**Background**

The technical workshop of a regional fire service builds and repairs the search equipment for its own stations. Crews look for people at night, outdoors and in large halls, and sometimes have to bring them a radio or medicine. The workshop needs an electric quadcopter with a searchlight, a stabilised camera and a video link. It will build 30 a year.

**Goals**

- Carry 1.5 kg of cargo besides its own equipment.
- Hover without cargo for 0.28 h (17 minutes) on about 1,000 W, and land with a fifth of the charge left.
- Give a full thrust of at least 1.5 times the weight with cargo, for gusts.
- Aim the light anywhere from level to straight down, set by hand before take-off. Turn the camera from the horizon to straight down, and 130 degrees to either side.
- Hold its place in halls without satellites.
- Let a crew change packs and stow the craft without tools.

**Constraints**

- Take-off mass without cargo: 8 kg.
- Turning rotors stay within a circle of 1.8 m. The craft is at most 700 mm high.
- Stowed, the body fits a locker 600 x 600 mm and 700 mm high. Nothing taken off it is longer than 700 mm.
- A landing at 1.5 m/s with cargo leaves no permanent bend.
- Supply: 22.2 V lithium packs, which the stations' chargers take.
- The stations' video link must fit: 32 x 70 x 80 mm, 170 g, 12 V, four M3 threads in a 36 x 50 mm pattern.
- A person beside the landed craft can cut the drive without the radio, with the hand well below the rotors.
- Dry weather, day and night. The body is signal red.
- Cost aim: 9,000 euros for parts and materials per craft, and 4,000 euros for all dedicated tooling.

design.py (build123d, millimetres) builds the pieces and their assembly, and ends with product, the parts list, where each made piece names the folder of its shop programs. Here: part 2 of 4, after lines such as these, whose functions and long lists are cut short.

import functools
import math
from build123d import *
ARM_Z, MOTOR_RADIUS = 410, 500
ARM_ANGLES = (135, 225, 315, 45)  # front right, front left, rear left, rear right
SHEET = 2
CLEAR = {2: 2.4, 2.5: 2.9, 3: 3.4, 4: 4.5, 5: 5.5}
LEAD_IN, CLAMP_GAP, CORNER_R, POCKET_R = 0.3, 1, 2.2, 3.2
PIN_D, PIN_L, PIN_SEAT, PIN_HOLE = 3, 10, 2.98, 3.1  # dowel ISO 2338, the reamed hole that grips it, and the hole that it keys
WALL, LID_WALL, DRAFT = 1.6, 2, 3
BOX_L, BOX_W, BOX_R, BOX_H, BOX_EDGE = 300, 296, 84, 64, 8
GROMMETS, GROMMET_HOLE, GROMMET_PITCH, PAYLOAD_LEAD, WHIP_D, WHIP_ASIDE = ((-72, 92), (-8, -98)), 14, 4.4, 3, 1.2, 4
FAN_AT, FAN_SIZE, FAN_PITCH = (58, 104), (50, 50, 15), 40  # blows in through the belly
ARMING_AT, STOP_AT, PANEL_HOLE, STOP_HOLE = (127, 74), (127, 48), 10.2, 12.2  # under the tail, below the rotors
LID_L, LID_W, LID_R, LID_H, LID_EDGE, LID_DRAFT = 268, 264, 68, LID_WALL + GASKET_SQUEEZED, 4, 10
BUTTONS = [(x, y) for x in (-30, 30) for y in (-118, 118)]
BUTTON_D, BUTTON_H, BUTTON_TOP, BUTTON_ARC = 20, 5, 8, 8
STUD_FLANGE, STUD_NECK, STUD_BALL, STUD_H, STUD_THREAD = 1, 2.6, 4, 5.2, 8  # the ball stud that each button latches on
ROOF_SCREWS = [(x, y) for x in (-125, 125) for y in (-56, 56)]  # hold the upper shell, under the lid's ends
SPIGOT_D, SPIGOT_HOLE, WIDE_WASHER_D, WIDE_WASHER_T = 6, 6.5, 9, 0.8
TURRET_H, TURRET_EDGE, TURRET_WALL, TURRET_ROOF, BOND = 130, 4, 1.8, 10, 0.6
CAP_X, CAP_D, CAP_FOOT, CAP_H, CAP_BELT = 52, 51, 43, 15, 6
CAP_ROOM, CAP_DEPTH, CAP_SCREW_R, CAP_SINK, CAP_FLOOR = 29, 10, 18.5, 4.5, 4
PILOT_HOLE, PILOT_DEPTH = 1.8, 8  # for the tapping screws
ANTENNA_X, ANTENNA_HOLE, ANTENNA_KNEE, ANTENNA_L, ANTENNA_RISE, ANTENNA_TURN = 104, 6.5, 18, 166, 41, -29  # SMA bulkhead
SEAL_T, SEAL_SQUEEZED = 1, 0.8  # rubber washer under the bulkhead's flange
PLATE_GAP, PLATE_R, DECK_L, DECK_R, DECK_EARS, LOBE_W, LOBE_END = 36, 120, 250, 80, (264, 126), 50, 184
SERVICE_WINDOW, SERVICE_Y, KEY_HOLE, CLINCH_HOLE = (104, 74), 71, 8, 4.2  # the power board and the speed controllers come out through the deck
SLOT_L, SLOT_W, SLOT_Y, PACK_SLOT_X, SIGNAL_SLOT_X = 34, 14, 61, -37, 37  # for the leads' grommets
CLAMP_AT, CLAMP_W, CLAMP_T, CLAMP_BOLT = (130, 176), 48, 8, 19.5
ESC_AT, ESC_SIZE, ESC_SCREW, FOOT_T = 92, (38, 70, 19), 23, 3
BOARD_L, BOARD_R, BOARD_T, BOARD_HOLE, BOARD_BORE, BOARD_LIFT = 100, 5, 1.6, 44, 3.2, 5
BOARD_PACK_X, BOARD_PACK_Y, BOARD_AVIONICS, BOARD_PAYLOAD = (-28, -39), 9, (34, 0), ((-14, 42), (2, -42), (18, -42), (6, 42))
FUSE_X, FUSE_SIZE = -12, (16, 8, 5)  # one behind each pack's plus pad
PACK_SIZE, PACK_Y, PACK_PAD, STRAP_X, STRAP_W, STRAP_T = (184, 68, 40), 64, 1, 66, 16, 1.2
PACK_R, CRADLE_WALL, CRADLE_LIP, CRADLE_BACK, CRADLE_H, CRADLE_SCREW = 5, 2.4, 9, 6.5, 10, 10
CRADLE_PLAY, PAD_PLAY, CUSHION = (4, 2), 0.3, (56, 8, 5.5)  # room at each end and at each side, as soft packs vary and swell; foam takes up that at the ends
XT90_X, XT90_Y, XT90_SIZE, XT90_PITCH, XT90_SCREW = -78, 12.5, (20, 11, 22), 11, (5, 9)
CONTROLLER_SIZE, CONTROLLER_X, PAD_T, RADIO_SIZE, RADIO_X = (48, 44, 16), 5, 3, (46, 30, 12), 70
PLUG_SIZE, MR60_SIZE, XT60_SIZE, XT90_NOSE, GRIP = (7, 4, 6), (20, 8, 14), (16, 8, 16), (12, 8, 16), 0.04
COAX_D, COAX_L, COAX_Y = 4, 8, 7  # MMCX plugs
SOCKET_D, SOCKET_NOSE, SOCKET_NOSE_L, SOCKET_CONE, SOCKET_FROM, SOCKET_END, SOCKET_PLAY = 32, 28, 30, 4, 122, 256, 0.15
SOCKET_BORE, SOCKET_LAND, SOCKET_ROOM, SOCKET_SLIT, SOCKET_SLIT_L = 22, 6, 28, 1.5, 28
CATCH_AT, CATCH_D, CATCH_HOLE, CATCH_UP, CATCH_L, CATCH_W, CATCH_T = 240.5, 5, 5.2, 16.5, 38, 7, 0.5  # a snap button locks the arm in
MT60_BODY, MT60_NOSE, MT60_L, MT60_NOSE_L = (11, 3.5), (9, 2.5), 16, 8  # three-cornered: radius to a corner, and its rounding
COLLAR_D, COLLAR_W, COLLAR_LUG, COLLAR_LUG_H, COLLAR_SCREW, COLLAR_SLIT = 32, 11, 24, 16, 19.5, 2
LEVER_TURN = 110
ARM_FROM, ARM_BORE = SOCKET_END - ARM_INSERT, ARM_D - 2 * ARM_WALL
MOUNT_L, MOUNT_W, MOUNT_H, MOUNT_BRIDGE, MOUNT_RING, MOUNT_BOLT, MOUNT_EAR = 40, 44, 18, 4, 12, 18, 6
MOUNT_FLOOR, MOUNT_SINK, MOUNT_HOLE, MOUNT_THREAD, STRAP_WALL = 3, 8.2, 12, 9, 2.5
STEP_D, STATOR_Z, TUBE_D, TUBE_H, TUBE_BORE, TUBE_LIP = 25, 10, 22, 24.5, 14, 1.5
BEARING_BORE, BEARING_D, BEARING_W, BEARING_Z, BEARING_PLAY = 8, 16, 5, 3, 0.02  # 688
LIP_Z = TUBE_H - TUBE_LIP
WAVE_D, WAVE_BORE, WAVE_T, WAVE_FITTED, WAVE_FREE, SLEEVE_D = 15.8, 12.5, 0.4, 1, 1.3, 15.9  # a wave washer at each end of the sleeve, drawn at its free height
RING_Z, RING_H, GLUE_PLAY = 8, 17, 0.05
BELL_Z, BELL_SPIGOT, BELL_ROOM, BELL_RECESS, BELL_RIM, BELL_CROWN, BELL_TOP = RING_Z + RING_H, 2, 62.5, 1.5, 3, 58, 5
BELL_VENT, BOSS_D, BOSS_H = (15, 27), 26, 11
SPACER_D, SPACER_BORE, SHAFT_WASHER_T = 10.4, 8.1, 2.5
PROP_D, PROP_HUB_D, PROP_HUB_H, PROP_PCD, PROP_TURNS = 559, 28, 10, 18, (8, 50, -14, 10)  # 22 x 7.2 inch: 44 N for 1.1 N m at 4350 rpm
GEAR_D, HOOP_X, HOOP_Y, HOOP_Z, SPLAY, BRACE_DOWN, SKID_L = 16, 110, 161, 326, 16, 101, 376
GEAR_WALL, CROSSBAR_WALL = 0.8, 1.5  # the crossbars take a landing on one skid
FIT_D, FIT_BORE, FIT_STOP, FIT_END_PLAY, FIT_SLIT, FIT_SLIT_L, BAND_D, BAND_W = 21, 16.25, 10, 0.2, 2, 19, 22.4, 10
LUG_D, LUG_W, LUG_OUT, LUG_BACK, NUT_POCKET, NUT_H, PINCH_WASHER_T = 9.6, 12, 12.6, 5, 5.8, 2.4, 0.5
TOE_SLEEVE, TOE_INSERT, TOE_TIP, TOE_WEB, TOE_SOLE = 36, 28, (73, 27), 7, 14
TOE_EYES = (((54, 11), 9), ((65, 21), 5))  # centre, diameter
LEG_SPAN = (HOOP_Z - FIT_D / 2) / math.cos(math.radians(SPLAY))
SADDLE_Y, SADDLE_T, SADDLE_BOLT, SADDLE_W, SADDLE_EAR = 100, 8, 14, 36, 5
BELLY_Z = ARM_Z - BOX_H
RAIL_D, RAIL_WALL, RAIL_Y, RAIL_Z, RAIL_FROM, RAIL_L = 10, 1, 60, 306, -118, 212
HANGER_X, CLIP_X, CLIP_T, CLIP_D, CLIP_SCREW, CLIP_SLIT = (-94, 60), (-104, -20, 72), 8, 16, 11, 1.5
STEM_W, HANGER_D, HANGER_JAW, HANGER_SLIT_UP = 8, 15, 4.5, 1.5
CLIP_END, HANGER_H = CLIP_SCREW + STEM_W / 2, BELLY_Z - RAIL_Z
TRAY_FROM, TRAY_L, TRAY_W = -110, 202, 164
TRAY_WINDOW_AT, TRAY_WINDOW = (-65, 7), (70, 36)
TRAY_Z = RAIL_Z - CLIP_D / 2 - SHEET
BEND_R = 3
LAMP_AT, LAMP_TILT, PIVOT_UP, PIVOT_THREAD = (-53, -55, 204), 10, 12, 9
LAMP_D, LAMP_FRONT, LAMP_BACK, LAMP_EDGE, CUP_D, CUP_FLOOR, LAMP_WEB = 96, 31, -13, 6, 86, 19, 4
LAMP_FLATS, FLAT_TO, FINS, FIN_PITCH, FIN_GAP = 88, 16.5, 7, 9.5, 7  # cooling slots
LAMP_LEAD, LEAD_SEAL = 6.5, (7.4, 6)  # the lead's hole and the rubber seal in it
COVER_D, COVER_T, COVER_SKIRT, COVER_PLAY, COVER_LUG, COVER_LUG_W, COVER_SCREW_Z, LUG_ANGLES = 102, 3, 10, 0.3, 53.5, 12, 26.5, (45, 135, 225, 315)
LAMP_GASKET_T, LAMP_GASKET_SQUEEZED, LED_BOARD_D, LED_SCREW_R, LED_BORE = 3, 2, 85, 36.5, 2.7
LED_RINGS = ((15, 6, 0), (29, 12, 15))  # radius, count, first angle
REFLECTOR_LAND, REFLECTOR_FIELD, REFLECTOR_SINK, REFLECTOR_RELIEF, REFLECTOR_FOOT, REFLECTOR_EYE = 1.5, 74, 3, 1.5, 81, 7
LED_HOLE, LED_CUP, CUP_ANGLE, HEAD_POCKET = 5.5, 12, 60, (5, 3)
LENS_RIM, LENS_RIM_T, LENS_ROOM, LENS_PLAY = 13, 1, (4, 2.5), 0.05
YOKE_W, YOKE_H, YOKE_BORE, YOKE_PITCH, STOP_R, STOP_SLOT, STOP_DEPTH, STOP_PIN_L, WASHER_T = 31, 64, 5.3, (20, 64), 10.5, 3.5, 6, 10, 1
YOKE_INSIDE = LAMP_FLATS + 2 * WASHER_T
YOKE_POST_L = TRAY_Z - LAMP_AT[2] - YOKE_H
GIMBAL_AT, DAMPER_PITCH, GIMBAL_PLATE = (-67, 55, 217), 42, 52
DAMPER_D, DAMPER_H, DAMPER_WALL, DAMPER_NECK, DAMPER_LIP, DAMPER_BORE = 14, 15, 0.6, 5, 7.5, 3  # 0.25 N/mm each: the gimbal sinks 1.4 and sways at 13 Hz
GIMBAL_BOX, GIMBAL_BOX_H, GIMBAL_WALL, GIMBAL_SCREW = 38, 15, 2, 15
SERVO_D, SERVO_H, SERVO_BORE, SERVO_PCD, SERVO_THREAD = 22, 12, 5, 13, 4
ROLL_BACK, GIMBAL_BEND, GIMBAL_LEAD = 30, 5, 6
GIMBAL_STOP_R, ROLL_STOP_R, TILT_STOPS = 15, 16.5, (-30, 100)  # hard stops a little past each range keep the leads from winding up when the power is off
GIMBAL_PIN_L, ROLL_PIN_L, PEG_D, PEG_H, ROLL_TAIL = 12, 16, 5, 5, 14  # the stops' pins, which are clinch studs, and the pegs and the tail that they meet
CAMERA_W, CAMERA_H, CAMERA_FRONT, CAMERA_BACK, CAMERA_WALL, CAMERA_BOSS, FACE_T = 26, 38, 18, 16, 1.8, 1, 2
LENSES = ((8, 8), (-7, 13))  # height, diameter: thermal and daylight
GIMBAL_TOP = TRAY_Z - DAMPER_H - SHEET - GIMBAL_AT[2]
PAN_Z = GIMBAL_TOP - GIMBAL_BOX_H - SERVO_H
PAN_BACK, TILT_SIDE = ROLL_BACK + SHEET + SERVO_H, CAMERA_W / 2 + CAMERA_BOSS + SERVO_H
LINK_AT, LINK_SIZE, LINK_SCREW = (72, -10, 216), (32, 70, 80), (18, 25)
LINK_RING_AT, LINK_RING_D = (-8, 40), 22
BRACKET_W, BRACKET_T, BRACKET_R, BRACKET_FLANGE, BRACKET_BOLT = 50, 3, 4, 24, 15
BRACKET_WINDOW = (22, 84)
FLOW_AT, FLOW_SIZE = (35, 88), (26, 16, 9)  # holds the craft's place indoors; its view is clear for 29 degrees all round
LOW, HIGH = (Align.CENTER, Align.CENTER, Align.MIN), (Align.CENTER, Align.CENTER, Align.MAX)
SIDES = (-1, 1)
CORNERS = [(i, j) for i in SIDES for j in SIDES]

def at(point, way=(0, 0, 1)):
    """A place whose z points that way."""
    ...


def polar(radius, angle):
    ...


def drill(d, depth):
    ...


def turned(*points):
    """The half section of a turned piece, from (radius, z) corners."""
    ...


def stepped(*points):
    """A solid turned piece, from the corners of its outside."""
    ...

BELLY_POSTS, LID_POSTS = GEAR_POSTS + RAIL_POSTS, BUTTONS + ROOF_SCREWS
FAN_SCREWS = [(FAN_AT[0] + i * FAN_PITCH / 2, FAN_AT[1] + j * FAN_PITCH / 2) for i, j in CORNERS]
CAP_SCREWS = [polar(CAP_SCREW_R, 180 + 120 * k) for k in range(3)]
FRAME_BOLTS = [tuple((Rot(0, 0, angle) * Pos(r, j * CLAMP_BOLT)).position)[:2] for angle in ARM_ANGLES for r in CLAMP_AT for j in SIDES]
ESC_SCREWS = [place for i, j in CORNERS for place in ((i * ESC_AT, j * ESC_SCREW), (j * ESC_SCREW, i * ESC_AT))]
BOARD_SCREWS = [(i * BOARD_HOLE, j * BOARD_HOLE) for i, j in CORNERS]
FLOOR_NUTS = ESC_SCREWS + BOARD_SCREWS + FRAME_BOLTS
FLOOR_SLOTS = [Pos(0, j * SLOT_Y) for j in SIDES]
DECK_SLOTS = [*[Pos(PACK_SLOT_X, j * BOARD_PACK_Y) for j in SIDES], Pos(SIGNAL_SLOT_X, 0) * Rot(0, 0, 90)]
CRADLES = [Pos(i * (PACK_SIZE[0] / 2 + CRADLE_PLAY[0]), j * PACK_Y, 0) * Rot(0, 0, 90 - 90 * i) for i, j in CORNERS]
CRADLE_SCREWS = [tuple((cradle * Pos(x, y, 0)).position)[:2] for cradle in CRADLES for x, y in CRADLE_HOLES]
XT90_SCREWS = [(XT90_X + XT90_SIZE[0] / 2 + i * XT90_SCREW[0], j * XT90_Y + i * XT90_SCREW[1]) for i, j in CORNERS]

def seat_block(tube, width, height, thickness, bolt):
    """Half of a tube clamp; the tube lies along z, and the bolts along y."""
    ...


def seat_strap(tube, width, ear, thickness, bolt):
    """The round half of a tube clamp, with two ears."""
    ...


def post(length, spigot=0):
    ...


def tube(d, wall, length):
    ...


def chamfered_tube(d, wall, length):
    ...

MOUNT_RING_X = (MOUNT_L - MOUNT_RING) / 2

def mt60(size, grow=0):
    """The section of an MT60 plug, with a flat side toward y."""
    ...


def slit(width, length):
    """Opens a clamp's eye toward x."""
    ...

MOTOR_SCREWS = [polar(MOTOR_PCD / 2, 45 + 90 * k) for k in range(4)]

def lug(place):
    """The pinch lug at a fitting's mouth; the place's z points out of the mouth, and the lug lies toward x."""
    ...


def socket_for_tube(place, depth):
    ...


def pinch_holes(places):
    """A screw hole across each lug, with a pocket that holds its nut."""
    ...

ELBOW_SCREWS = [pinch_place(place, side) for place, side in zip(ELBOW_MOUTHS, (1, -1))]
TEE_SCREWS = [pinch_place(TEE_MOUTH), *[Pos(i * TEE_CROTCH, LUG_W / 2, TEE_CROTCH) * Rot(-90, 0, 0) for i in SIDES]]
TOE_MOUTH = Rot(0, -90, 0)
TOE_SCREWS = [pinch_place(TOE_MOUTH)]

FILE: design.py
def make_skid_end():
    """An upturned toe with two eyes for a tether, bonded and pinched on the skid, which comes from -x."""
    heel, (tip_x, tip_z) = (TOE_SLEEVE - 4, -FIT_D / 2 + 0.5), TOE_TIP
    with BuildPart() as toe:
        with Locations(TOE_MOUTH):
            Cylinder(FIT_D / 2, TOE_SLEEVE, align=HIGH)
            fillet(toe.edges().sort_by(Axis.X)[-1], 5)
        lug(TOE_MOUTH)
        with BuildSketch(Plane.XZ) as web:
            with BuildLine():
                RadiusArc(heel, (tip_x + 3, tip_z - 3), -47)
                Polyline((tip_x + 3, tip_z - 3), (tip_x - 1, tip_z + 4), (TOE_SLEEVE - 8, FIT_D / 2 - 2), heel)
            make_face()
            fillet(web.vertices().sort_by(Axis.Y)[-2:], 3)
            for centre, d in TOE_EYES:
                with Locations(centre):
                    Circle(d / 2, mode=Mode.SUBTRACT)
        extrude(amount=TOE_WEB / 2, both=True)
        with BuildSketch(Plane.XZ):
            with BuildLine():
                RadiusArc((heel[0], heel[1] + 2.5), (tip_x + 0.5, tip_z - 4), -44)
                offset(amount=2)
            make_face()
        extrude(amount=TOE_SOLE / 2, both=True)
        socket_for_tube(TOE_MOUTH, TOE_INSERT)
        pinch_holes(TOE_SCREWS)
    return toe.part


GEAR_TUBES = {"Crossbar": 2 * (HOOP_Y - FIT_STOP), "Leg": LEG_SPAN - 2 * FIT_STOP, "Brace": 2 * (HOOP_X - FIT_STOP), "Skid": SKID_L}


def make_crossbar():
    return tube(GEAR_D, CROSSBAR_WALL, GEAR_TUBES["Crossbar"])


def make_leg():
    return tube(GEAR_D, GEAR_WALL, GEAR_TUBES["Leg"])


def make_brace():
    return tube(GEAR_D, GEAR_WALL, GEAR_TUBES["Brace"])


def make_skid():
    return tube(GEAR_D, GEAR_WALL, GEAR_TUBES["Skid"])


def make_saddle():
    return seat_block(GEAR_D, SADDLE_W, BELLY_Z - HOOP_Z, SADDLE_T, SADDLE_BOLT)


def make_saddle_cap():
    return seat_strap(GEAR_D, SADDLE_W, SADDLE_EAR, SADDLE_T, SADDLE_BOLT)


# ================================================================ payload rails
def make_rail():
    return chamfered_tube(RAIL_D, RAIL_WALL, RAIL_L)


def hanger_outline():
    stem = CLIP_END - STEM_W
    with BuildSketch() as outline:
        Circle(HANGER_D / 2)
        Polygon((0, -HANGER_JAW), (CLIP_END, -HANGER_JAW), (CLIP_END, HANGER_H), (stem, HANGER_H), (stem, HANGER_D / 2), (0, HANGER_D / 2), align=None)
        fillet(outline.vertices().sort_by_distance((stem, HANGER_D / 2))[0], POCKET_R)
        fillet(outline.vertices().sort_by_distance((stem, -HANGER_JAW))[0], CORNER_R)
        Circle((RAIL_D + SOCKET_PLAY) / 2, mode=Mode.SUBTRACT)
    return outline.sketch


def make_rail_hanger():
    """One screw from below pinches the rail and draws the stem up against its post."""
    with BuildPart() as hanger:
        extrude(hanger_outline(), CLIP_T / 2, both=True)
        with Locations((0, HANGER_SLIT_UP, 0)):
            slit(CLIP_SLIT, CLIP_END)
        with Locations(at((CLIP_SCREW, HANGER_H, 0), (0, 1, 0))):
            drill(CLEAR[3], HANGER_H + HANGER_JAW)
    return hanger.part


def clip_outline():
    with BuildSketch() as outline:
        Circle(CLIP_D / 2)
        Rectangle(CLIP_END, CLIP_D, align=(Align.MIN, Align.CENTER))
        Circle((RAIL_D + SOCKET_PLAY) / 2, mode=Mode.SUBTRACT)
    return outline.sketch


def make_rail_clip():
    """One screw from below holds the payload plate and pinches the rail."""
    with BuildPart() as clip:
        extrude(clip_outline(), CLIP_T / 2, both=True)
        slit(CLIP_SLIT, CLIP_END)
        with Locations(at((CLIP_SCREW, -CLIP_D / 2, 0), (0, -1, 0))):
            drill(CLEAR[3], CLIP_D / 2)
            drill(3, CLIP_D)
    return clip.part


CLIP_SCREWS = [(x, j * (RAIL_Y + CLIP_SCREW)) for j in SIDES for x in CLIP_X]
DAMPERS = [(GIMBAL_AT[0] + i * DAMPER_PITCH / 2, GIMBAL_AT[1] + j * DAMPER_PITCH / 2) for i, j in CORNERS]
YOKE_POSTS = [(LAMP_AT[0] + i * YOKE_PITCH[0] / 2, LAMP_AT[1] + j * YOKE_PITCH[1] / 2) for i, j in CORNERS]
BRACKET_X = LINK_AT[0] + LINK_SIZE[0] / 2
BRACKET_BOLTS = [(BRACKET_X - BRACKET_BOLT, LINK_AT[1] + j * LINK_SCREW[0]) for j in SIDES]


def make_payload_plate():
    with BuildPart() as plate:
        with BuildSketch():
            with Locations((TRAY_FROM + TRAY_L / 2, 0)):
                RectangleRounded(TRAY_L, TRAY_W, 10)
            with Locations((LAMP_AT[0], YOKE_POSTS[0][1])):
                RectangleRounded(38, 28, 8)
            with Locations((FLOW_AT[0], TRAY_W / 2)):
                RectangleRounded(FLOW_SIZE[0] + 4, 2 * FLOW_AT[1] + FLOW_SIZE[1] - TRAY_W, 3)
            with Locations(GIMBAL_AT[:2]):
                Circle(16, mode=Mode.SUBTRACT)
            with Locations(TRAY_WINDOW_AT):
                RectangleRounded(*TRAY_WINDOW, 6, mode=Mode.SUBTRACT)
            with Locations((18, 0)):
                RectangleRounded(74, 112, 10, mode=Mode.SUBTRACT)
            with Locations(*CLIP_SCREWS, *YOKE_POSTS, *BRACKET_BOLTS):
                Circle(CLEAR[3] / 2, mode=Mode.SUBTRACT)
            with Locations(*DAMPERS):
                Circle(DAMPER_NECK / 2, mode=Mode.SUBTRACT)
        extrude(amount=SHEET)
    return plate.part


def bent_strip(plane, inside, outside, radius, thickness=SHEET):
    """The section of a bent strip, from the corners of its inner and its outer face."""
    with BuildSketch(plane) as section:
        with BuildLine():
            FilletPolyline(*inside, radius=radius)
            FilletPolyline(*outside, radius=radius + thickness)
            Line(inside[0], outside[0])
            Line(inside[-1], outside[-1])
        make_face()
    return section.sketch


BRACKET_DROP = TRAY_Z - LINK_AT[2] + LINK_SCREW[1] + 8
BRACKET_WINDOW_Z = BRACKET_WINDOW[1] / 2 + 8 - BRACKET_DROP


def make_link_bracket():
    """The origin is where the flange's top meets the plane of the link's back."""
    with BuildPart() as bracket:
        extrude(bent_strip(Plane.XZ, [(-BRACKET_FLANGE, -BRACKET_T), (0, -BRACKET_T), (0, -BRACKET_DROP)], [(-BRACKET_FLANGE, 0), (BRACKET_T, 0), (BRACKET_T, -BRACKET_DROP)], BRACKET_R, BRACKET_T),
                BRACKET_W / 2, both=True)
        with BuildSketch(Plane.YZ):
            with Locations((0, BRACKET_WINDOW_Z)):
                RectangleRounded(*BRACKET_WINDOW, 6)
        extrude(amount=BRACKET_T, mode=Mode.SUBTRACT)
        with Locations(*[(-BRACKET_BOLT, j * LINK_SCREW[0], 0) for j in SIDES]):
            drill(CLEAR[3], BRACKET_T)
        with Locations(*[at((BRACKET_T, j * LINK_SCREW[0], LINK_AT[2] - TRAY_Z + k * LINK_SCREW[1]), (1, 0, 0)) for j, k in CORNERS]):
            drill(CLEAR[3], BRACKET_T)
    return bracket.part


# ================================================================ searchlight
LEDS = [polar(radius, first + 360 * k / count) for radius, count, first in LED_RINGS for k in range(count)]
LED_SCREWS = [(i * LED_SCREW_R, 0) for i in SIDES]
REFLECTOR_H, CUP_DEPTH = LAMP_FRONT - CUP_FLOOR - BOARD_T, (LED_CUP - LED_HOLE) / 2 / math.tan(math.radians(CUP_ANGLE / 2))


def make_lamp_body():
    """x is up. The LED board lies on the floor of the cup, and the slots behind it shed its heat."""
    rim = LAMP_D / 2
    with BuildPart() as body:
        revolve(turned((LAMP_LEAD / 2, LAMP_BACK), (rim - LAMP_EDGE, LAMP_BACK), (rim, LAMP_BACK + LAMP_EDGE), (rim, LAMP_FRONT - LEAD_IN), (rim - LEAD_IN, LAMP_FRONT),
                       (CUP_D / 2, LAMP_FRONT), (CUP_D / 2, CUP_FLOOR), (LAMP_LEAD / 2, CUP_FLOOR)), Axis.Z)
        with Locations((0, 0, CUP_FLOOR - LAMP_WEB)):
            with GridLocations(0, FIN_PITCH, 1, FINS):
                Box(LAMP_D, FIN_GAP, LAMP_D, align=HIGH, mode=Mode.SUBTRACT)
        with Locations(*[(0, j * (LAMP_FLATS / 2 + 5), FLAT_TO) for j in SIDES]):
            Box(LAMP_D, 10, LAMP_D, align=HIGH, mode=Mode.SUBTRACT)
        with Locations(*[at((PIVOT_UP, j * LAMP_FLATS / 2, 0), (0, j, 0)) for j in SIDES]):
            drill(5, PIVOT_THREAD + 4)
        with Locations(at((PIVOT_UP - STOP_R, -LAMP_FLATS / 2, 0), (0, -1, 0))):
            drill(PIN_D, STOP_DEPTH)
        with Locations(*[(x, y, CUP_FLOOR) for x, y in LED_SCREWS]):
            drill(2.5, LAMP_WEB + 3)
        with Locations(*[at((*polar(rim, a), COVER_SCREW_Z), (*polar(1, a), 0)) for a in LUG_ANGLES]):
            drill(2.5, (LAMP_D - CUP_D) / 2 + 1)
    return body.part


def make_led_board():
    with BuildPart() as board:
        with BuildSketch():
            Circle(LED_BOARD_D / 2)
            with Locations(*LED_SCREWS):
                Circle(LED_BORE / 2, mode=Mode.SUBTRACT)
        extrude(amount=BOARD_T)
    return board.part


def make_reflector():
    """A cup for each LED and its lens. The heads of the board's screws clock it, and the cover's gasket holds it down."""
    rim, eye, field = LED_BOARD_D / 2, REFLECTOR_EYE / 2, REFLECTOR_H - REFLECTOR_SINK
    with BuildPart() as reflector:
        revolve(turned((eye, REFLECTOR_RELIEF), (REFLECTOR_FOOT / 2, REFLECTOR_RELIEF), (REFLECTOR_FOOT / 2, 0), (rim, 0), (rim, REFLECTOR_H), (rim - REFLECTOR_LAND, REFLECTOR_H),
                       (REFLECTOR_FIELD / 2, field), (eye, field)), Axis.Z)
        with Locations(*[(x, y, field) for x, y in LEDS]):
            drill(LED_HOLE, field)
            Cone(LED_HOLE / 2, LED_CUP / 2, CUP_DEPTH, align=HIGH, mode=Mode.SUBTRACT)
        with Locations(*[at((x, y, 0), (0, 0, -1)) for x, y in LED_SCREWS]):
            drill(*HEAD_POCKET)
    return reflector.part


def make_lamp_gasket():
    return tube(LAMP_D - 1, (LAMP_D - 1 - REFLECTOR_FOOT) / 2, LAMP_GASKET_T)


COVER_Z = LAMP_FRONT + LAMP_GASKET_SQUEEZED


def make_lamp_cover():
    """z = 0 is its inner face, which squeezes the gasket."""
    with BuildPart() as cover:
        with BuildSketch(Plane.XY.offset(COVER_T)) as outline:
            Circle(COVER_D / 2)
            with PolarLocations(0, len(LUG_ANGLES), LUG_ANGLES[0]):
                Rectangle(COVER_LUG, COVER_LUG_W, align=(Align.MIN, Align.CENTER))
            fillet(outline.vertices().filter_by(lambda v: abs(v.Y) > 0.01 and math.hypot(v.X, v.Y) < COVER_LUG), POCKET_R)
        extrude(amount=-COVER_T - COVER_SKIRT)
        drill(LAMP_D + COVER_PLAY, COVER_SKIRT)
        with Locations(*[at((*polar(COVER_LUG, a), COVER_SCREW_Z - COVER_Z), (*polar(1, a), 0)) for a in LUG_ANGLES]):
            drill(CLEAR[2.5], 8)
    return cover.part


def stop_slot():
    """The pin meets its ends with the lamp level and with the lamp straight down."""
    play = math.degrees((STOP_SLOT - PIN_D) / 2 / STOP_R)
    with BuildSketch() as slot:
        SlotArc(Edge.make_circle(STOP_R, start_angle=270 + play, end_angle=360 - play), STOP_SLOT)
    return slot.sketch


def make_lamp_yoke():
    """The origin is on the pivot."""
    inner, outer = YOKE_INSIDE / 2, YOKE_INSIDE / 2 + SHEET
    with BuildPart() as yoke:
        extrude(bent_strip(Plane.YZ, [(-inner, 0), (-inner, YOKE_H - SHEET), (inner, YOKE_H - SHEET), (inner, 0)],
                           [(-outer, 0), (-outer, YOKE_H), (outer, YOKE_H), (outer, 0)], BEND_R), YOKE_W / 2, both=True)
        with Locations(*[at((0, j * outer, 0), (0, j, 0)) for j in SIDES]):
            Cylinder(YOKE_W / 2, SHEET, align=HIGH)
            drill(YOKE_BORE, SHEET)
        extrude(Plane.XZ.offset(inner) * stop_slot(), SHEET, dir=(0, -1, 0), mode=Mode.SUBTRACT)
        with Locations((0, 0, YOKE_H)):
            with GridLocations(*YOKE_PITCH, 2, 2):
                drill(CLEAR[3], SHEET)
    return yoke.part


def make_yoke_post():
    return post(YOKE_POST_L)


# ================================================================ gimbal
def servo_holes(depth):
    """The lead's way and two screw holes, on the face of a gimbal motor."""
    drill(GIMBAL_LEAD, depth)
    with GridLocations(SERVO_PCD, 0, 2, 1):
        drill(CLEAR[2], depth)


def make_gimbal_plate():
    with BuildPart() as plate:
        with BuildSketch():
            RectangleRounded(GIMBAL_PLATE, GIMBAL_PLATE, 5)
            Circle(8, mode=Mode.SUBTRACT)
            with GridLocations(DAMPER_PITCH, DAMPER_PITCH, 2, 2):
                Circle(DAMPER_NECK / 2, mode=Mode.SUBTRACT)
            with PolarLocations(GIMBAL_SCREW, 4):
                Circle(CLEAR[2] / 2, mode=Mode.SUBTRACT)
        extrude(amount=SHEET)
    return plate.part


def make_gimbal_box():
    """Holds the gimbal's controller, and carries the pan motor under its floor, beside the peg that ends the pan both ways."""
    with BuildPart() as box:
        with BuildSketch():
            RectangleRounded(GIMBAL_BOX, GIMBAL_BOX, 4)
        extrude(amount=GIMBAL_BOX_H)
        with BuildSketch(Plane.XY.offset(GIMBAL_WALL)):
            RectangleRounded(GIMBAL_BOX - 2 * GIMBAL_WALL, GIMBAL_BOX - 2 * GIMBAL_WALL, 2)
            with PolarLocations(GIMBAL_SCREW + 2, 4):
                SlotOverall(10, 6, mode=Mode.SUBTRACT)
        extrude(amount=GIMBAL_BOX_H, mode=Mode.SUBTRACT)
        with Locations((-GIMBAL_STOP_R, 0, 0)):
            Cylinder(PEG_D / 2, PEG_H, align=HIGH)
        with Locations((0, 0, GIMBAL_WALL)):
            servo_holes(GIMBAL_WALL)
        with Locations((0, 0, GIMBAL_BOX_H)):
            with PolarLocations(GIMBAL_SCREW, 4):
                drill(PILOT_HOLE, PILOT_DEPTH)
    return box.part


PAN_ARM_PINS = [Pos(GIMBAL_STOP_R, 0, PAN_Z - SHEET), at((PAN_BACK + SHEET, 0, ROLL_STOP_R), (-1, 0, 0))]  # stop the pan and the roll
ROLL_ARM_PINS = [at((TILT_SIDE + SHEET, 0, GIMBAL_STOP_R), (-1, 0, 0))]  # stops the tilt
PEG_ANGLE = 2 * math.degrees(math.asin((PEG_D + PIN_D) / 4 / GIMBAL_STOP_R))  # between a peg and the pin that it touches
TILT_PEGS = [polar(GIMBAL_STOP_R, 270 + stop + i * PEG_ANGLE) for i, stop in zip(SIDES, TILT_STOPS)]
PAN_STOP, ROLL_STOP = 180 - PEG_ANGLE, math.degrees(math.acos((SERVO_D + PIN_D) / 2 / ROLL_STOP_R))


def gimbal_arm(front, back, pins, tail=0):
    """A bent arm from one motor's face, at z = front, to the next one's, at x = back; both axes pass through the origin. A tail squares its first end."""
    with BuildPart() as arm:
        extrude(bent_strip(Plane.XZ, [(0, front - SHEET), (back, front - SHEET), (back, 0)], [(0, front), (back + SHEET, front), (back + SHEET, 0)], GIMBAL_BEND), SERVO_D / 2, both=True)
        if tail:
            with BuildSketch(Plane.XY.offset(front)):
                RectangleRounded(2 * tail, SERVO_D, CORNER_R)
            extrude(amount=-SHEET)
        with Locations(Pos(0, 0, front), Pos(back + SHEET, 0, 0) * Rot(0, 90, 0) * Rot(0, 0, 90)):
            Cylinder(SERVO_D / 2, SHEET, align=HIGH)
            servo_holes(SHEET)
        with Locations(*pins):
            Cylinder(PIN_D / 2, SHEET, align=LOW, mode=Mode.SUBTRACT)
    return arm.part


def make_pan_arm():
    return gimbal_arm(PAN_Z, PAN_BACK, PAN_ARM_PINS)


def make_roll_arm():
    """Its upper edge meets the pan arm's pin: along the arm one way, and along the tail the other."""
    return gimbal_arm(ROLL_BACK + SHEET, TILT_SIDE, ROLL_ARM_PINS, ROLL_TAIL)


def make_camera_case():
    """z is the line of sight, and its length stands upright. Two pegs beside the tilt motor end the tilt; the motor's screws are reached through the opposite wall."""
    with BuildPart() as case:
        with BuildSketch(Plane.XY.offset(-CAMERA_BACK)):
            SlotOverall(CAMERA_H, CAMERA_W)
        extrude(amount=CAMERA_BACK + CAMERA_FRONT)
        chamfer(case.edges().group_by(Axis.Z)[0], 1)
        with Locations(at((0, CAMERA_W / 2 + CAMERA_BOSS, 0), (0, 1, 0))):
            Cylinder(SERVO_D / 2 - 1, CAMERA_BOSS + CAMERA_WALL, align=HIGH)
        with Locations(*[at((x, 0, z), (0, 1, 0)) for x, z in TILT_PEGS]):
            Cylinder(PEG_D / 2, CAMERA_W / 2 + CAMERA_BOSS + PEG_H, align=LOW)
        with BuildSketch(Plane.XY.offset(CAMERA_WALL - CAMERA_BACK)):
            SlotOverall(CAMERA_H - 2 * CAMERA_WALL, CAMERA_W - 2 * CAMERA_WALL)
        extrude(amount=CAMERA_BACK + CAMERA_FRONT, mode=Mode.SUBTRACT)
        with Locations(Plane((0, CAMERA_W / 2 + CAMERA_BOSS, 0), (0, 0, 1), (0, 1, 0))):
            servo_holes(CAMERA_W / 2)
        with Locations(*[at((0, -CAMERA_W / 2, k * SERVO_PCD / 2), (0, -1, 0)) for k in SIDES]):
            drill(4.2, CAMERA_W / 2)
    return case.part


def make_camera_face():
    with BuildPart() as face:
        with BuildSketch():
            SlotOverall(CAMERA_H, CAMERA_W)
        extrude(amount=FACE_T)
        chamfer(face.edges().group_by(Axis.Z)[-1], 0.6)
        with BuildSketch():
            SlotOverall(CAMERA_H - 2 * CAMERA_WALL - 0.3, CAMERA_W - 2 * CAMERA_WALL - 0.3)
        extrude(amount=-FACE_T)
        for x, d in LENSES:
            with Locations((x, 0, FACE_T)):
                drill(d + 0.3, 2 * FACE_T)
    return face.part


# ================================================================ bought parts
HEADS = {"ISO4762": {2: (3.8, 2, 1.5), 2.5: (4.5, 2.5, 2), 3: (5.5, 3, 2.5)}, "ISO7380": {2.5: (4.7, 1.4, 1.5), 3: (5.7, 1.65, 2), 4: (7.6, 2.2, 2.5), 5: (9.5, 2.75, 3)}}  # across, high, key


@functools.cache
def screw(name):
    """A screw by its standard's name, such as ISO4762 M3x12."""
    kind, size = name.split()
    d, length = map(float, size.lstrip("M").split("x"))
    across, high, key = HEADS[kind][d] if kind in HEADS else (4.2, 1.8, 1.5)
    dome = [(across / 2, 0.9 * high), (0.45 * across, high)] if kind == "ISO4762" else [(across / 2, 0.15 * high), (0.45 * across, 0.4 * high), (0.24 * across, high)]
    with BuildPart() as bolt:
        revolve(turned((0, -length), (0.38 * d, -length), (d / 2, 0.12 * d - length), (d / 2, 0), (across / 2, 0), *dome, (0, high)), Axis.Z)
        with BuildSketch(Plane.XY.offset(high)):
            RegularPolygon(key / 2, 6, major_radius=False)
        extrude(amount=-0.55 * high, mode=Mode.SUBTRACT)
    return bolt.part


def nut(d, flats, high):
    with BuildPart() as hexagon:
        with BuildSketch():
            RegularPolygon(flats / 2, 6, major_radius=False)
            Circle(d / 2, mode=Mode.SUBTRACT)
        extrude(amount=high)
    return hexagon.part


def make_clinch_nut():
    with BuildPart() as clinch:
        add(stepped((CLINCH_HOLE / 2, -0.9), (CLINCH_HOLE / 2, 0), (3.15, 0), (3.15, 1.5)))
        with Locations((0, 0, 1.5)):
            drill(3, 2.4)
    return clinch.part


def clinch_stud(length):
    """Its head lies flush in the sheet's face, at z = 0."""
    return stepped((PIN_D / 2, 0), (PIN_D / 2, length - LEAD_IN), (PIN_D / 2 - LEAD_IN, length))


def spring_pin(length):
    """As it sits in its hole; free, it is 0.4 larger."""
    with BuildPart() as pin:
        add(tube(PIN_D + GRIP, 0.6, length))
        chamfer(pin.edges().filter_by(GeomType.CIRCLE).group_by(SortBy.RADIUS)[-1], LEAD_IN)
    return pin.part


def make_dowel():
    with BuildPart() as pin:
        Cylinder(PIN_D / 2, PIN_L, align=LOW)
        chamfer(pin.edges().filter_by(GeomType.CIRCLE), LEAD_IN)
    return pin.part


def make_arm_catch():
    """A V of spring strip with a hollow button, on the arm's axis; its legs are drawn 0.2 into the bore that they press on. Pressed flush with the socket, the button's bevel lets go."""
    leg, r = math.sqrt(ARM_BORE ** 2 - CATCH_W ** 2) / 2 + 0.2 - CATCH_T / 2, CATCH_D / 2
    with BuildPart() as catch:
        with BuildSketch(Plane.XZ):
            with BuildLine():
                FilletPolyline((CATCH_D, leg), (-CATCH_D, leg), (-CATCH_L, 2), (-CATCH_L, -2), (-CATCH_D, -leg), (0, -leg), radius=1.5)
                offset(amount=CATCH_T / 2)
            make_face()
        extrude(amount=CATCH_W / 2, both=True)
        add(stepped((r, leg), (r, CATCH_UP - 1.5), (r - 1.5, CATCH_UP)))
        add(stepped((r - CATCH_T, leg - CATCH_T), (r - CATCH_T, CATCH_UP - 1.7), (r - 1.7, CATCH_UP - CATCH_T)), mode=Mode.SUBTRACT)
    return catch.part


def make_arm_plug():
    """z = 0 is the arm's end."""
    with BuildPart() as body:
        extrude(mt60(MT60_BODY), MT60_L)
        extrude(mt60(MT60_NOSE), -MT60_NOSE_L)
        chamfer(body.edges().group_by(Axis.Z)[0], 0.8)
    return body.part


def make_arm_receptacle():
    with BuildPart() as body:
        extrude(mt60(MT60_BODY), -MT60_L)
        extrude(mt60(MT60_NOSE, -GRIP / 2), -MT60_NOSE_L, mode=Mode.SUBTRACT)
    return body.part

def make_lid_button():
    """A latch that snaps over its stud's ball; a press on its middle lets go. z = 0 is the lid's top, and its shank seats on the stud's flange."""
    foot, throat = STUD_FLANGE - LID_H, STUD_BALL / 2 - 0.3
    with BuildPart() as button:
        with BuildSketch(Plane.XZ):
            with BuildLine():
                Polyline((BUTTON_TOP / 2, BUTTON_H), (0, BUTTON_H), (0, 0), (throat, 0), (throat, foot + 1), (throat + 1, foot), (5, foot), (5, 0), (BUTTON_D / 2, 0), (BUTTON_D / 2, 1))
                RadiusArc((BUTTON_D / 2, 1), (BUTTON_TOP / 2, BUTTON_H), -BUTTON_ARC)
            make_face()
        revolve(axis=Axis.Z)
        with Locations((0, 0, STUD_H - LID_H)):
            Sphere(STUD_BALL / 2 + 0.05, mode=Mode.SUBTRACT)
        with Locations((0, 0, BUTTON_H - 1)):
            add(tube(BUTTON_TOP - 1, 0.3, 1), mode=Mode.SUBTRACT)
    return button.part


def make_ball_stud():
    """Its hexagon flange seats on a post and keeps the upper shell down."""
    with BuildPart() as stud:
        add(stepped((1.5, -STUD_THREAD), (1.5, 0), (STUD_NECK / 2, 0), (STUD_NECK / 2, STUD_H)))
        with BuildSketch():
            RegularPolygon(4, 6, major_radius=False)
        extrude(amount=STUD_FLANGE)
        with Locations((0, 0, STUD_H)):
            Sphere(STUD_BALL / 2)
    return stud.part


def make_fan():
    """Frame, hub and blades as one."""
    with BuildPart() as fan:
        with BuildSketch():
            RectangleRounded(*FAN_SIZE[:2], 4)
            Circle(FAN_SIZE[0] / 2 - 1.2, mode=Mode.SUBTRACT)
            with GridLocations(FAN_PITCH, FAN_PITCH, 2, 2):
                Circle(CLEAR[3] / 2, mode=Mode.SUBTRACT)
        extrude(amount=FAN_SIZE[2])
        with Locations((0, 0, FAN_SIZE[2])):
            Cylinder(11, FAN_SIZE[2] - 1, align=HIGH)
            with PolarLocations(17.5, 4):
                Box(14, 2, 2, align=HIGH)
        with Locations((0, 0, FAN_SIZE[2] / 2 - 1)):
            with PolarLocations(16, 7):
                Box(13, 12, 0.8, rotation=(45, 0, 0))
    return fan.part


def make_led_lens():
    """z = 0 is the underside of its rim, which is bonded on the reflector's field."""
    with BuildPart() as lens:
        add(stepped((LED_HOLE / 2 - LENS_PLAY, -CUP_DEPTH - 0.7), (LED_HOLE / 2 - LENS_PLAY, -CUP_DEPTH), (LED_CUP / 2 - LENS_PLAY, 0), (LENS_RIM / 2, 0), (LENS_RIM / 2, LENS_RIM_T)))
        with Locations(at((0, 0, -CUP_DEPTH - 0.7), (0, 0, -1))):
            drill(*LENS_ROOM)
    return lens.part


def plug_socket(size):
    """Grips half of a plug's length."""
    Box(size[0] - GRIP, size[1] - GRIP, size[2] / 2, align=HIGH, mode=Mode.SUBTRACT)


def housing(size, corner, sockets=(), threads=()):
    """A boxed unit standing on z = 0, with sockets for signal plugs and M3 holes."""
    with BuildPart() as unit:
        with BuildSketch():
            RectangleRounded(*size[:2], corner)
        extrude(amount=size[2])
        chamfer(unit.edges().group_by(Axis.Z)[-1], corner / 3)
        for place in sockets:
            with Locations(place):
                plug_socket(PLUG_SIZE)
        for place in threads:
            with Locations(place):
                drill(3, 7)
    return unit.part


ESC_SOCKET, ESC_INLET = [Pos(0, j * ESC_SIZE[1] / 2, ESC_SIZE[2] / 2) * Rot(-90 * j, 0, 0) for j in (1, -1)]
CONTROLLER_SOCKETS = [Pos(x, y, CONTROLLER_SIZE[2]) * Rot(0, 0, 90) for x, y in ((18, 5), (18, 15), (18, -5), (18, -15), (6, 10), (6, 0), (6, -10), (-16, 15), (-16, -15))]
RADIO_SOCKET = Pos(-14, 0, RADIO_SIZE[2]) * Rot(0, 0, 90)
COAX_SOCKETS = [at((RADIO_SIZE[0] / 2, j * COAX_Y, RADIO_SIZE[2] / 2), (1, 0, 0)) for j in SIDES]
LINK_SOCKETS = [Pos(-9, y, LINK_SIZE[2]) * Rot(0, 0, 90) for y in (-22, 22)]
LINK_THREADS = [at((LINK_SIZE[0] / 2, j * LINK_SCREW[0], LINK_SIZE[2] / 2 + k * LINK_SCREW[1]), (1, 0, 0)) for j, k in CORNERS]
FLOW_SOCKET = Pos(-7, -FLOW_SIZE[1] / 2, FLOW_SIZE[2] / 2) * Rot(90, 0, 0)


def make_speed_controller():
    with BuildPart() as esc:
        add(housing(ESC_SIZE, 3))
        with Locations((0, 0, ESC_SIZE[2])):
            with GridLocations(4, 0, 8, 1):
                Box(2.4, ESC_SIZE[1], 4, align=HIGH, mode=Mode.SUBTRACT)
            with GridLocations(0, 2 * ESC_SCREW, 1, 2):
                drill(CLEAR[3], ESC_SIZE[2])
                drill(6.5, ESC_SIZE[2] - FOOT_T)
        for place, size in ((ESC_SOCKET, MR60_SIZE), (ESC_INLET, XT60_SIZE)):
            with Locations(place):
                plug_socket(size)
    return esc.part


def make_radio():
    with BuildPart() as radio:
        add(housing(RADIO_SIZE, 3, [RADIO_SOCKET]))
        with Locations(*COAX_SOCKETS):
            drill(COAX_D - GRIP, COAX_L / 2)
    return radio.part


def make_video_link():
    with BuildPart() as link:
        add(housing(LINK_SIZE, 3, LINK_SOCKETS, LINK_THREADS))
        with BuildSketch(Plane.XZ.offset(LINK_SIZE[1] / 2)):
            with Locations((7, 66)):
                Circle(2)
            with Locations((7, 43)):
                Rectangle(8, 6)
            with Locations((7, 25)):
                SlotOverall(12, 2, rotation=90)
        extrude(amount=-4, mode=Mode.SUBTRACT)
        with Locations(at((1 - LINK_SIZE[0] / 2, *LINK_RING_AT), (-1, 0, 0))):
            add(tube(LINK_RING_D, 1.5, 1), mode=Mode.SUBTRACT)
    return link.part


def make_flow_sensor():
    with BuildPart() as sensor:
        add(housing(FLOW_SIZE, 2, [FLOW_SOCKET]))
        for x, d in ((-5, 7), (6, 4)):
            with Locations((x, 0, FLOW_SIZE[2])):
                drill(d, 1)
    return sensor.part


def plug(size):
    """Half of it sits in its socket; the bevelled corner is its key."""
    with BuildPart() as body:
        Box(*size)
        chamfer(body.edges().filter_by(Axis.Z)[0], size[1] / 4)
    return body.part


def make_battery_socket():
    with BuildPart() as socket:
        add(housing(XT90_SIZE, 1.5))
        with BuildSketch():
            RectangleRounded(XT90_SIZE[0], 2 * XT90_Y - 0.4, 3)
            with Locations(*[(i * XT90_SCREW[0], i * XT90_SCREW[1]) for i in SIDES]):
                Circle(CLEAR[3] / 2, mode=Mode.SUBTRACT)
        extrude(amount=FOOT_T)
        with Locations(Pos(-XT90_SIZE[0] / 2, 0, 14) * Rot(0, -90, 0)):
            plug_socket(XT90_NOSE)
    return socket.part


def make_battery_plug():
    with BuildPart() as body:
        add(housing(XT90_SIZE, 1.5))
        with Locations(Pos(XT90_SIZE[0] / 2, 0, 14) * Rot(0, -90, 0)):
            Box(*XT90_NOSE[:2], XT90_NOSE[2] / 2, align=HIGH)
    return body.part


def make_strap():
    """Round a battery, its pad and the deck under it."""
    high = PACK_SIZE[2] + PACK_PAD + SHEET
    with BuildPart() as strap:
        with BuildSketch(Plane.YZ):
            with Locations((0, high / 2 - SHEET)):
                RectangleRounded(PACK_SIZE[1] + 2 * STRAP_T, high + 2 * STRAP_T, STRAP_T)
                Rectangle(PACK_SIZE[1], high, mode=Mode.SUBTRACT)
        extrude(amount=STRAP_W / 2, both=True)
    return strap.part


def make_clamp_lever():
    with BuildPart() as lever:
        revolve(turned((0, -16), (2, -16), (2, 0), (3.75, 0), (3.75, 6), (4.5, 7), (4.5, 18), (3.5, 19), (0, 19)), Axis.Z)
        with BuildSketch(Plane.XZ):
            with Locations((9, 17)):
                SlotOverall(22, 5.5, rotation=12)
        extrude(amount=3, both=True)
    return lever.part


def make_thumb_screw():
    """DIN 464 M5 x 12."""
    with BuildPart() as knob:
        revolve(turned((0, -12), (2.5, -12), (2.5, 0), (5, 0), (5, 7.5), (10, 7.5), (10, 11), (9.5, 11.5), (0, 11.5)), Axis.Z)
        with Locations((0, 0, 11.5)):
            with PolarLocations(10.4, 20):
                drill(1.8, 4)
    return knob.part


def make_grommet():
    """Its groove takes the shell's wall, between z = 0 and z = WALL. It grips three leads, which are laid in through a slit that isn't drawn"""
    neck, lip = GROMMET_HOLE / 2 + 0.2, GROMMET_HOLE / 2 + 1
    with BuildPart() as grommet:
        add(stepped((lip - 0.8, -2), (lip, 0), (neck, 0), (neck, WALL), (lip, WALL), (lip - 0.8, WALL + 2)))
        with Locations(*[(i * GROMMET_PITCH / 2, 0, WALL + 2) for i in SIDES]):
            drill(PAYLOAD_LEAD, WALL + 4)
        with Locations((0, WHIP_ASIDE, WALL + 2)):
            drill(WHIP_D, WALL + 4)
    return grommet.part


def make_slot_grommet():
    """Its groove takes a frame plate, between z = -SHEET and z = 0."""
    with BuildPart() as grommet:
        for z, high, lip in ((-SHEET - 1.5, 1.5, 2), (-SHEET, SHEET, 0), (0, 1.5, 2)):
            with BuildSketch(Plane.XY.offset(z)):
                SlotOverall(SLOT_L + lip, SLOT_W + lip)
                SlotOverall(SLOT_L - 4, SLOT_W - 4, mode=Mode.SUBTRACT)
            extrude(amount=high)
    return grommet.part


def make_damper():
    """A thin hollow ball with a neck and a lip at each end, which button into the two plates."""
    ball, neck, lip, bore, middle = DAMPER_D / 2, DAMPER_NECK / 2 + 0.1, DAMPER_LIP / 2, DAMPER_BORE / 2, DAMPER_H / 2
    inside = (lip - DAMPER_WALL / 2, 1.5 + DAMPER_WALL)
    with BuildPart() as damper:
        with BuildSketch(Plane.XZ):
            with BuildLine():
                Polyline(inside, (bore, inside[1]), (bore, -SHEET - 1.5), (neck, -SHEET - 1.5), (lip, -SHEET), (neck, -SHEET), (neck, 0), (lip, 0), (lip, 1.5))
                TangentArc((ball, middle), (lip, 1.5), tangent=(0, -1))
                TangentArc((ball - DAMPER_WALL, middle), inside, tangent=(0, -1))
                mirror(about=Plane.XZ.offset(-middle))
            make_face()
        revolve(axis=Axis.Z)
    return damper.part


def servo_half(low, high):
    """The case (at z = 0) or the output (at z = SERVO_H) of a gimbal motor."""
    with BuildPart() as half:
        with Locations((0, 0, low)):
            add(tube(SERVO_D, (SERVO_D - SERVO_BORE) / 2, high - low))
        with Locations(Pos(0, 0, SERVO_H) if low else Rot(180, 0, 0)):
            with GridLocations(SERVO_PCD, 0, 2, 1):
                drill(2, SERVO_THREAD)
    return half.part


def make_lead_bush():
    """Its flange stands on z = 0."""
    neck = GIMBAL_LEAD / 2 - 0.1
    with BuildPart() as bush:
        revolve(turned((2, -SHEET), (neck, -SHEET), (neck, 0), (4, 0), (4, 0.8), (2.5, 0.8), (2, 0.3)), Axis.Z)
    return bush.part


def make_camera_module():
    """z = 0 is the shoulder behind its two lenses."""
    with BuildPart() as module:
        with BuildSketch():
            SlotOverall(CAMERA_H - 7, CAMERA_W - 9)
        extrude(amount=-24)
        for x, d in LENSES:
            with Locations((x, 0, 0)):
                Cylinder(d / 2, 2 * FACE_T - 0.5, align=LOW)
    return module.part


def make_antenna():
    """A rod with a knee, on an SMA plug; z = 0 is the top of the bulkhead's nut."""
    knee = ANTENNA_KNEE - 2
    with BuildPart() as antenna:
        Cylinder(5, knee, align=LOW)
        with Locations((0, 0, knee)):
            Sphere(5.6)
        with Locations(Pos(0, 0, knee) * Rot(0, 90 - ANTENNA_RISE, 0)):
            Cone(5.2, 4.2, ANTENNA_L / 2, align=LOW)
            with Locations((0, 0, ANTENNA_L / 2)):
                Cone(4.2, 2, ANTENNA_L / 2, align=LOW)
        with Locations(Rot(180, 0, 0)):
            drill(6.35, 7)
    return antenna.part


# ================================================================ places
DOWN, RADIAL = Rot(180, 0, 0), Plane.YZ.location
FLOOR_Z, DECK_Z = ARM_Z - PLATE_GAP / 2, ARM_Z + PLATE_GAP / 2 + SHEET  # top faces of the two plates
BOARD_Z, LID_Z = FLOOR_Z + BOARD_LIFT, ARM_Z + BOX_H + LID_H
ARMS = [Pos(0, 0, ARM_Z) * Rot(0, 0, angle) for angle in ARM_ANGLES]
MOUNTS = [arm * Pos(MOTOR_RADIUS, 0, 0) for arm in ARMS]
BASES = [mount * Pos(0, 0, MOUNT_H) for mount in MOUNTS]
HUBS = [base * Pos(0, 0, BELL_Z) * Rot(0, 0, turn) for base, turn in zip(BASES, PROP_TURNS)]
QUARTERS = [Pos(0, 0, FLOOR_Z) * Rot(0, 0, 90 * k) for k in range(4)]
ESCS = [quarter * Pos(ESC_AT, 0, 0) for quarter in QUARTERS]
CONTROLLER, RADIO = Pos(CONTROLLER_X, 0, DECK_Z + PAD_T), Pos(RADIO_X, 0, DECK_Z)
ROOTS = [arm * Pos(ARM_FROM, 0, 0) * RADIAL for arm in ARMS]
CAP = Pos(CAP_X, 0, LID_Z + TURRET_H)
HOOP_CORNERS = [(i, j) for j in SIDES for i in SIDES]  # left side first
ELBOWS = [Pos(i * HOOP_X, j * HOOP_Y, HOOP_Z) * Rot(0, 0, 90 * j) for i, j in HOOP_CORNERS]
LEGS = [Plane(elbow * Rot(0, 180 - SPLAY, 0)) for elbow in ELBOWS]
TEES = ([Plane(leg.offset(BRACE_DOWN).origin, -i * j * leg.z_dir, (-i, 0, 0)).location for leg, (i, j) in zip(LEGS, HOOP_CORNERS)]
        + [Plane(leg.offset(LEG_SPAN).origin, (j, 0, 0), -leg.z_dir).location for leg, (i, j) in zip(LEGS, HOOP_CORNERS)])
SKID_Y = HOOP_Y + LEG_SPAN * math.sin(math.radians(SPLAY))
TOES = [Pos(i * (SKID_L / 2 - TOE_INSERT), j * SKID_Y, FIT_D / 2) * Rot(0, 0, 90 - 90 * i) for i, j in HOOP_CORNERS]
PINCHES = [fitting * place for fittings, places in ((TEES, TEE_SCREWS), (TOES, TOE_SCREWS)) for fitting in fittings for place in places]
SADDLES = [Pos(i * HOOP_X, j * SADDLE_Y, HOOP_Z) * Rot(90, 0, 0) for i, j in CORNERS]
PIVOT = Pos(LAMP_AT)
LAMP = PIVOT * Rot(0, -90 - LAMP_TILT, 0) * Pos(-PIVOT_UP, 0, 0)
TRUNNIONS = [PIVOT * at((0, j * LAMP_FLATS / 2, 0), (0, j, 0)) for j in SIDES]
GIMBAL = Pos(GIMBAL_AT)
SIGHT, ROLL_ARM = GIMBAL * Rot(0, -90, 0), GIMBAL * Plane((0, 0, 0), (0, -1, 0), (1, 0, 0)).location
SERVOS = [GIMBAL * Pos(0, 0, PAN_Z + SERVO_H) * DOWN, GIMBAL * Plane((PAN_BACK, 0, 0), (0, 1, 0), (-1, 0, 0)).location, GIMBAL * Plane((0, -TILT_SIDE, 0), (0, 0, 1), (0, 1, 0)).location]
OUTPUTS = [SERVOS[0], SERVOS[1], SERVOS[2] * Rot(0, 0, 90)]
LINK = Pos(LINK_AT) * Pos(0, 0, -LINK_SIZE[2] / 2)
FLOW = Pos(*FLOW_AT, TRAY_Z) * DOWN

PLACES = {
    "Lower plate": [Pos(0, 0, FLOOR_Z - SHEET)],
    "Deck": [Pos(0, 0, DECK_Z - SHEET)],
    "Clinch nut": [Pos(x, y, FLOOR_Z - SHEET) * DOWN for x, y in FLOOR_NUTS] + [Pos(x, y, DECK_Z - SHEET) * DOWN for x, y in XT90_SCREWS],
    "Slot grommet": [Pos(0, 0, FLOOR_Z) * slot for slot in FLOOR_SLOTS] + [Pos(0, 0, DECK_Z) * slot for slot in DECK_SLOTS],
    "Post": [Pos(x, y, FLOOR_Z - SHEET) * DOWN for x, y in BELLY_POSTS] + [Pos(x, y, DECK_Z) for x, y in LID_POSTS],
    "Post screw": ([Pos(x, y, FLOOR_Z) for x, y in BELLY_POSTS] + [Pos(x, y, DECK_Z - SHEET) * DOWN for x, y in LID_POSTS]
                   + [Pos(x, y, TRAY_Z + SHEET) for x, y in YOKE_POSTS] + [Pos(x, y, TRAY_Z - YOKE_POST_L - SHEET) * DOWN for x, y in YOKE_POSTS]),
    "Socket clamp": [arm * Pos(r, 0, 0) * RADIAL * Rot(0, 0, turn) for turn in (180, 0) for arm in ARMS for r in CLAMP_AT],
    "Frame bolt": [Pos(x, y, DECK_Z) for x, y in FRAME_BOLTS],
    "Lock nut": [Pos(x, y, BELLY_Z + WALL + FAN_SIZE[2]) for x, y in FAN_SCREWS] + [Pos(x, y, TRAY_Z - BRACKET_T) * DOWN for x, y in BRACKET_BOLTS],
    "Arm socket": [arm * Pos(SOCKET_END, 0, 0) * RADIAL for arm in ARMS],
    "Socket pin": [arm * Pos(r, 0, PLATE_GAP / 2 - LEAD_IN - PIN_L) for arm in ARMS for r in CLAMP_AT],
    "Receptacle carrier": [root * Pos(0, 0, -SOCKET_LAND) for root in ROOTS],
    "Arm receptacle": ROOTS,
    "Collar": [arm * Pos(SOCKET_END - COLLAR_W / 2, 0, 0) * RADIAL for arm in ARMS],
    "Clamp lever": [arm * Pos(SOCKET_END - COLLAR_W / 2, COLLAR_SCREW, COLLAR_LUG_H / 2) * Rot(0, 0, LEVER_TURN) for arm in ARMS],
    "Arm": ROOTS,
    "Arm catch": [arm * Pos(CATCH_AT, 0, 0) for arm in ARMS],
    "Plug carrier": ROOTS,
    "Arm plug": ROOTS,
    "Motor mount": MOUNTS,
    "Mount pin": [mount * Pos(-MOUNT_RING_X, 0, MOUNT_H - LEAD_IN - PIN_L) for mount in MOUNTS],
    "Mount cap": [mount * Pos(i * MOUNT_RING_X, 0, 0) * RADIAL * Rot(0, 0, 180) for mount in MOUNTS for i in SIDES],
    "Mount screw": [mount * Pos(i * MOUNT_RING_X, j * MOUNT_BOLT, -MOUNT_EAR) * DOWN for mount in MOUNTS for i, j in CORNERS],
    "Motor screw": [base * Pos(x, y, -MOUNT_FLOOR) * DOWN for base in BASES for x, y in MOTOR_SCREWS],
    "Motor base": BASES,
    "Stator": [base * Pos(0, 0, STATOR_Z) for base in BASES],
    "Bearing outer ring": [base * Pos(0, 0, z) for base in BASES for z in (BEARING_Z, LIP_Z - BEARING_W)],
    "Bearing inner ring": [base * Pos(0, 0, z) for base in BASES for z in (BEARING_Z, LIP_Z - BEARING_W)],
    "Bearing spacer": [base * Pos(0, 0, BEARING_Z + BEARING_W) for base in BASES],
    "Bearing sleeve": [base * Pos(0, 0, BEARING_Z + BEARING_W + WAVE_FITTED) for base in BASES],
    "Wave washer": [base * Pos(0, 0, z) for base in BASES for z in (BEARING_Z + BEARING_W, LIP_Z - BEARING_W - WAVE_FITTED)],
    "Bell spacer": [base * Pos(0, 0, LIP_Z) for base in BASES],
    "Motor shaft": BASES,
    "Shaft washer": [base * Pos(0, 0, BEARING_Z) * DOWN for base in BASES],
    "Shaft screw": [base * Pos(0, 0, BEARING_Z - SHAFT_WASHER_T) * DOWN for base in BASES],
    "Magnet ring": [hub * Pos(0, 0, -RING_H) for hub in HUBS],
    "Motor bell": HUBS,
    "Propeller CCW": [hub * Pos(0, 0, BOSS_H) for hub in HUBS[0::2]],
    "Propeller CW": [hub * Pos(0, 0, BOSS_H) for hub in HUBS[1::2]],
    "Propeller plate": [hub * Pos(0, 0, BOSS_H + PROP_HUB_H) for hub in HUBS],
    "Propeller screw": [hub * Pos(0, j * PROP_PCD / 2, BOSS_H + PROP_HUB_H + SHEET) for hub in HUBS for j in SIDES],
    "Speed controller": ESCS,
    "Motor plug": [esc * ESC_SOCKET for esc in ESCS],
    "Supply plug": [esc * ESC_INLET for esc in ESCS],
    "Unit screw": ([Pos(x, y, FLOOR_Z + FOOT_T) for x, y in ESC_SCREWS] + [Pos(x, y, DECK_Z + FOOT_T) for x, y in XT90_SCREWS]
                   + [LINK * place * Pos(0, 0, BRACKET_T) for place in LINK_THREADS]),
    "Board spacer": [Pos(x, y, FLOOR_Z) for x, y in BOARD_SCREWS],
    "Power board": [Pos(0, 0, BOARD_Z)],
    "Pack fuse": [Pos(FUSE_X, j * BOARD_PACK_Y, BOARD_Z + BOARD_T) for j in SIDES],
    "Board screw": [Pos(x, y, BOARD_Z + BOARD_T) for x, y in BOARD_SCREWS],
    "Controller pad": [Pos(CONTROLLER_X, 0, DECK_Z)],
    "Flight controller": [CONTROLLER],
    "Radio": [RADIO],
    "Coax plug": [RADIO * place for place in COAX_SOCKETS],
    "Signal plug": [CONTROLLER * place for place in CONTROLLER_SOCKETS] + [RADIO * RADIO_SOCKET] + [LINK * place for place in LINK_SOCKETS] + [FLOW * FLOW_SOCKET],
    "Battery cradle": [Pos(0, 0, DECK_Z) * cradle for cradle in CRADLES],
    "Cradle cushion": [Pos(0, 0, DECK_Z) * cradle * Plane((0, 0, CRADLE_H - CUSHION[1] / 2 - 0.6), (0, 1, 0), (-1, 0, 0)).location for cradle in CRADLES],
    "Battery pad": [Pos(0, j * PACK_Y, DECK_Z) for j in SIDES],
    "Battery": [Pos(0, j * PACK_Y, DECK_Z + PACK_PAD) for j in SIDES],
    "Strap": [Pos(i * STRAP_X, j * PACK_Y, DECK_Z) for i, j in HOOP_CORNERS],
    "Battery socket": [Pos(XT90_X + XT90_SIZE[0] / 2, j * XT90_Y, DECK_Z) for j in SIDES],
    "Battery plug": [Pos(XT90_X - XT90_SIZE[0] / 2, j * XT90_Y, DECK_Z) for j in SIDES],
    "Lower shell": [Pos(0, 0, ARM_Z) * DOWN],
    "Seam strip": [Pos(0, 0, ARM_Z) * Rot(0, 0, 90 * k) for k in range(4)],
    "Fan": [Pos(*FAN_AT, BELLY_Z + WALL)],
    "Fan screw": [Pos(x, y, BELLY_Z - WIDE_WASHER_T) * DOWN for x, y in FAN_SCREWS],
    "Stop button": [Pos(*STOP_AT, BELLY_Z) * DOWN],
    "Stop nut": [Pos(*STOP_AT, BELLY_Z + WALL)],
    "Upper shell": [Pos(0, 0, ARM_Z)],
    "Grommet": [Pos(x, y, BELLY_Z) for x, y in GROMMETS],
    "Lid gasket": [Pos(0, 0, LID_Z - LID_H)],
    "Lid": [Pos(0, 0, LID_Z - LID_H)],
    "Lid button": [Pos(x, y, LID_Z) for x, y in BUTTONS],
    "Ball stud": [Pos(x, y, LID_Z - LID_H) for x, y in BUTTONS],
    "Shell washer": [Pos(x, y, BELLY_Z) * DOWN for x, y in FAN_SCREWS] + [Pos(x, y, LID_Z - LID_H) for x, y in ROOF_SCREWS],
    "Shell screw": [Pos(x, y, LID_Z - LID_H + WIDE_WASHER_T) for x, y in ROOF_SCREWS],
    "Turret": [Pos(0, 0, LID_Z)],
    "Turret cap": [CAP],
    "Satellite receiver": [CAP],
    "Tapping screw": ([CAP * Pos(x, y, CAP_FLOOR) for x, y in CAP_SCREWS]
                      + [GIMBAL * Pos(*polar(GIMBAL_SCREW, 90 * k), GIMBAL_TOP + SHEET) for k in range(4)] + [Pos(x, y, DECK_Z - SHEET) * DOWN for x, y in CRADLE_SCREWS]),
    "Antenna seal": [Pos(ANTENNA_X, 0, LID_Z - LID_WALL - SEAL_SQUEEZED)],
    "Antenna socket": [Pos(ANTENNA_X, 0, LID_Z - LID_WALL - SEAL_SQUEEZED)],
    "Antenna nut": [Pos(ANTENNA_X, 0, LID_Z)],
    "Antenna": [Pos(ANTENNA_X, 0, LID_Z + 2) * Rot(0, 0, ANTENNA_TURN)],
    "Arming button": [Pos(*ARMING_AT, BELLY_Z) * DOWN],
    "Button nut": [Pos(*ARMING_AT, BELLY_Z + WALL)] + [Pos(x, y, LID_Z - LID_WALL) * DOWN for x, y in BUTTONS],
    "Crossbar": [at((i * HOOP_X, FIT_STOP - HOOP_Y, HOOP_Z), (0, 1, 0)) for i in SIDES],
    "Elbow": ELBOWS,
    "Elbow screw": [elbow * place for elbow in ELBOWS for place in ELBOW_SCREWS],
    "Leg": [leg.offset(FIT_STOP).location for leg in LEGS],
    "Tee": TEES,
    "Brace": [tee * Pos(0, 0, FIT_STOP) for tee in TEES[0:4:2]],
    "Skid": [at((-SKID_L / 2, j * SKID_Y, FIT_D / 2), (1, 0, 0)) for j in SIDES],
    "Skid end": TOES,
    "Pinch washer": PINCHES,
    "Pinch screw": [place * Pos(0, 0, PINCH_WASHER_T) for place in PINCHES],
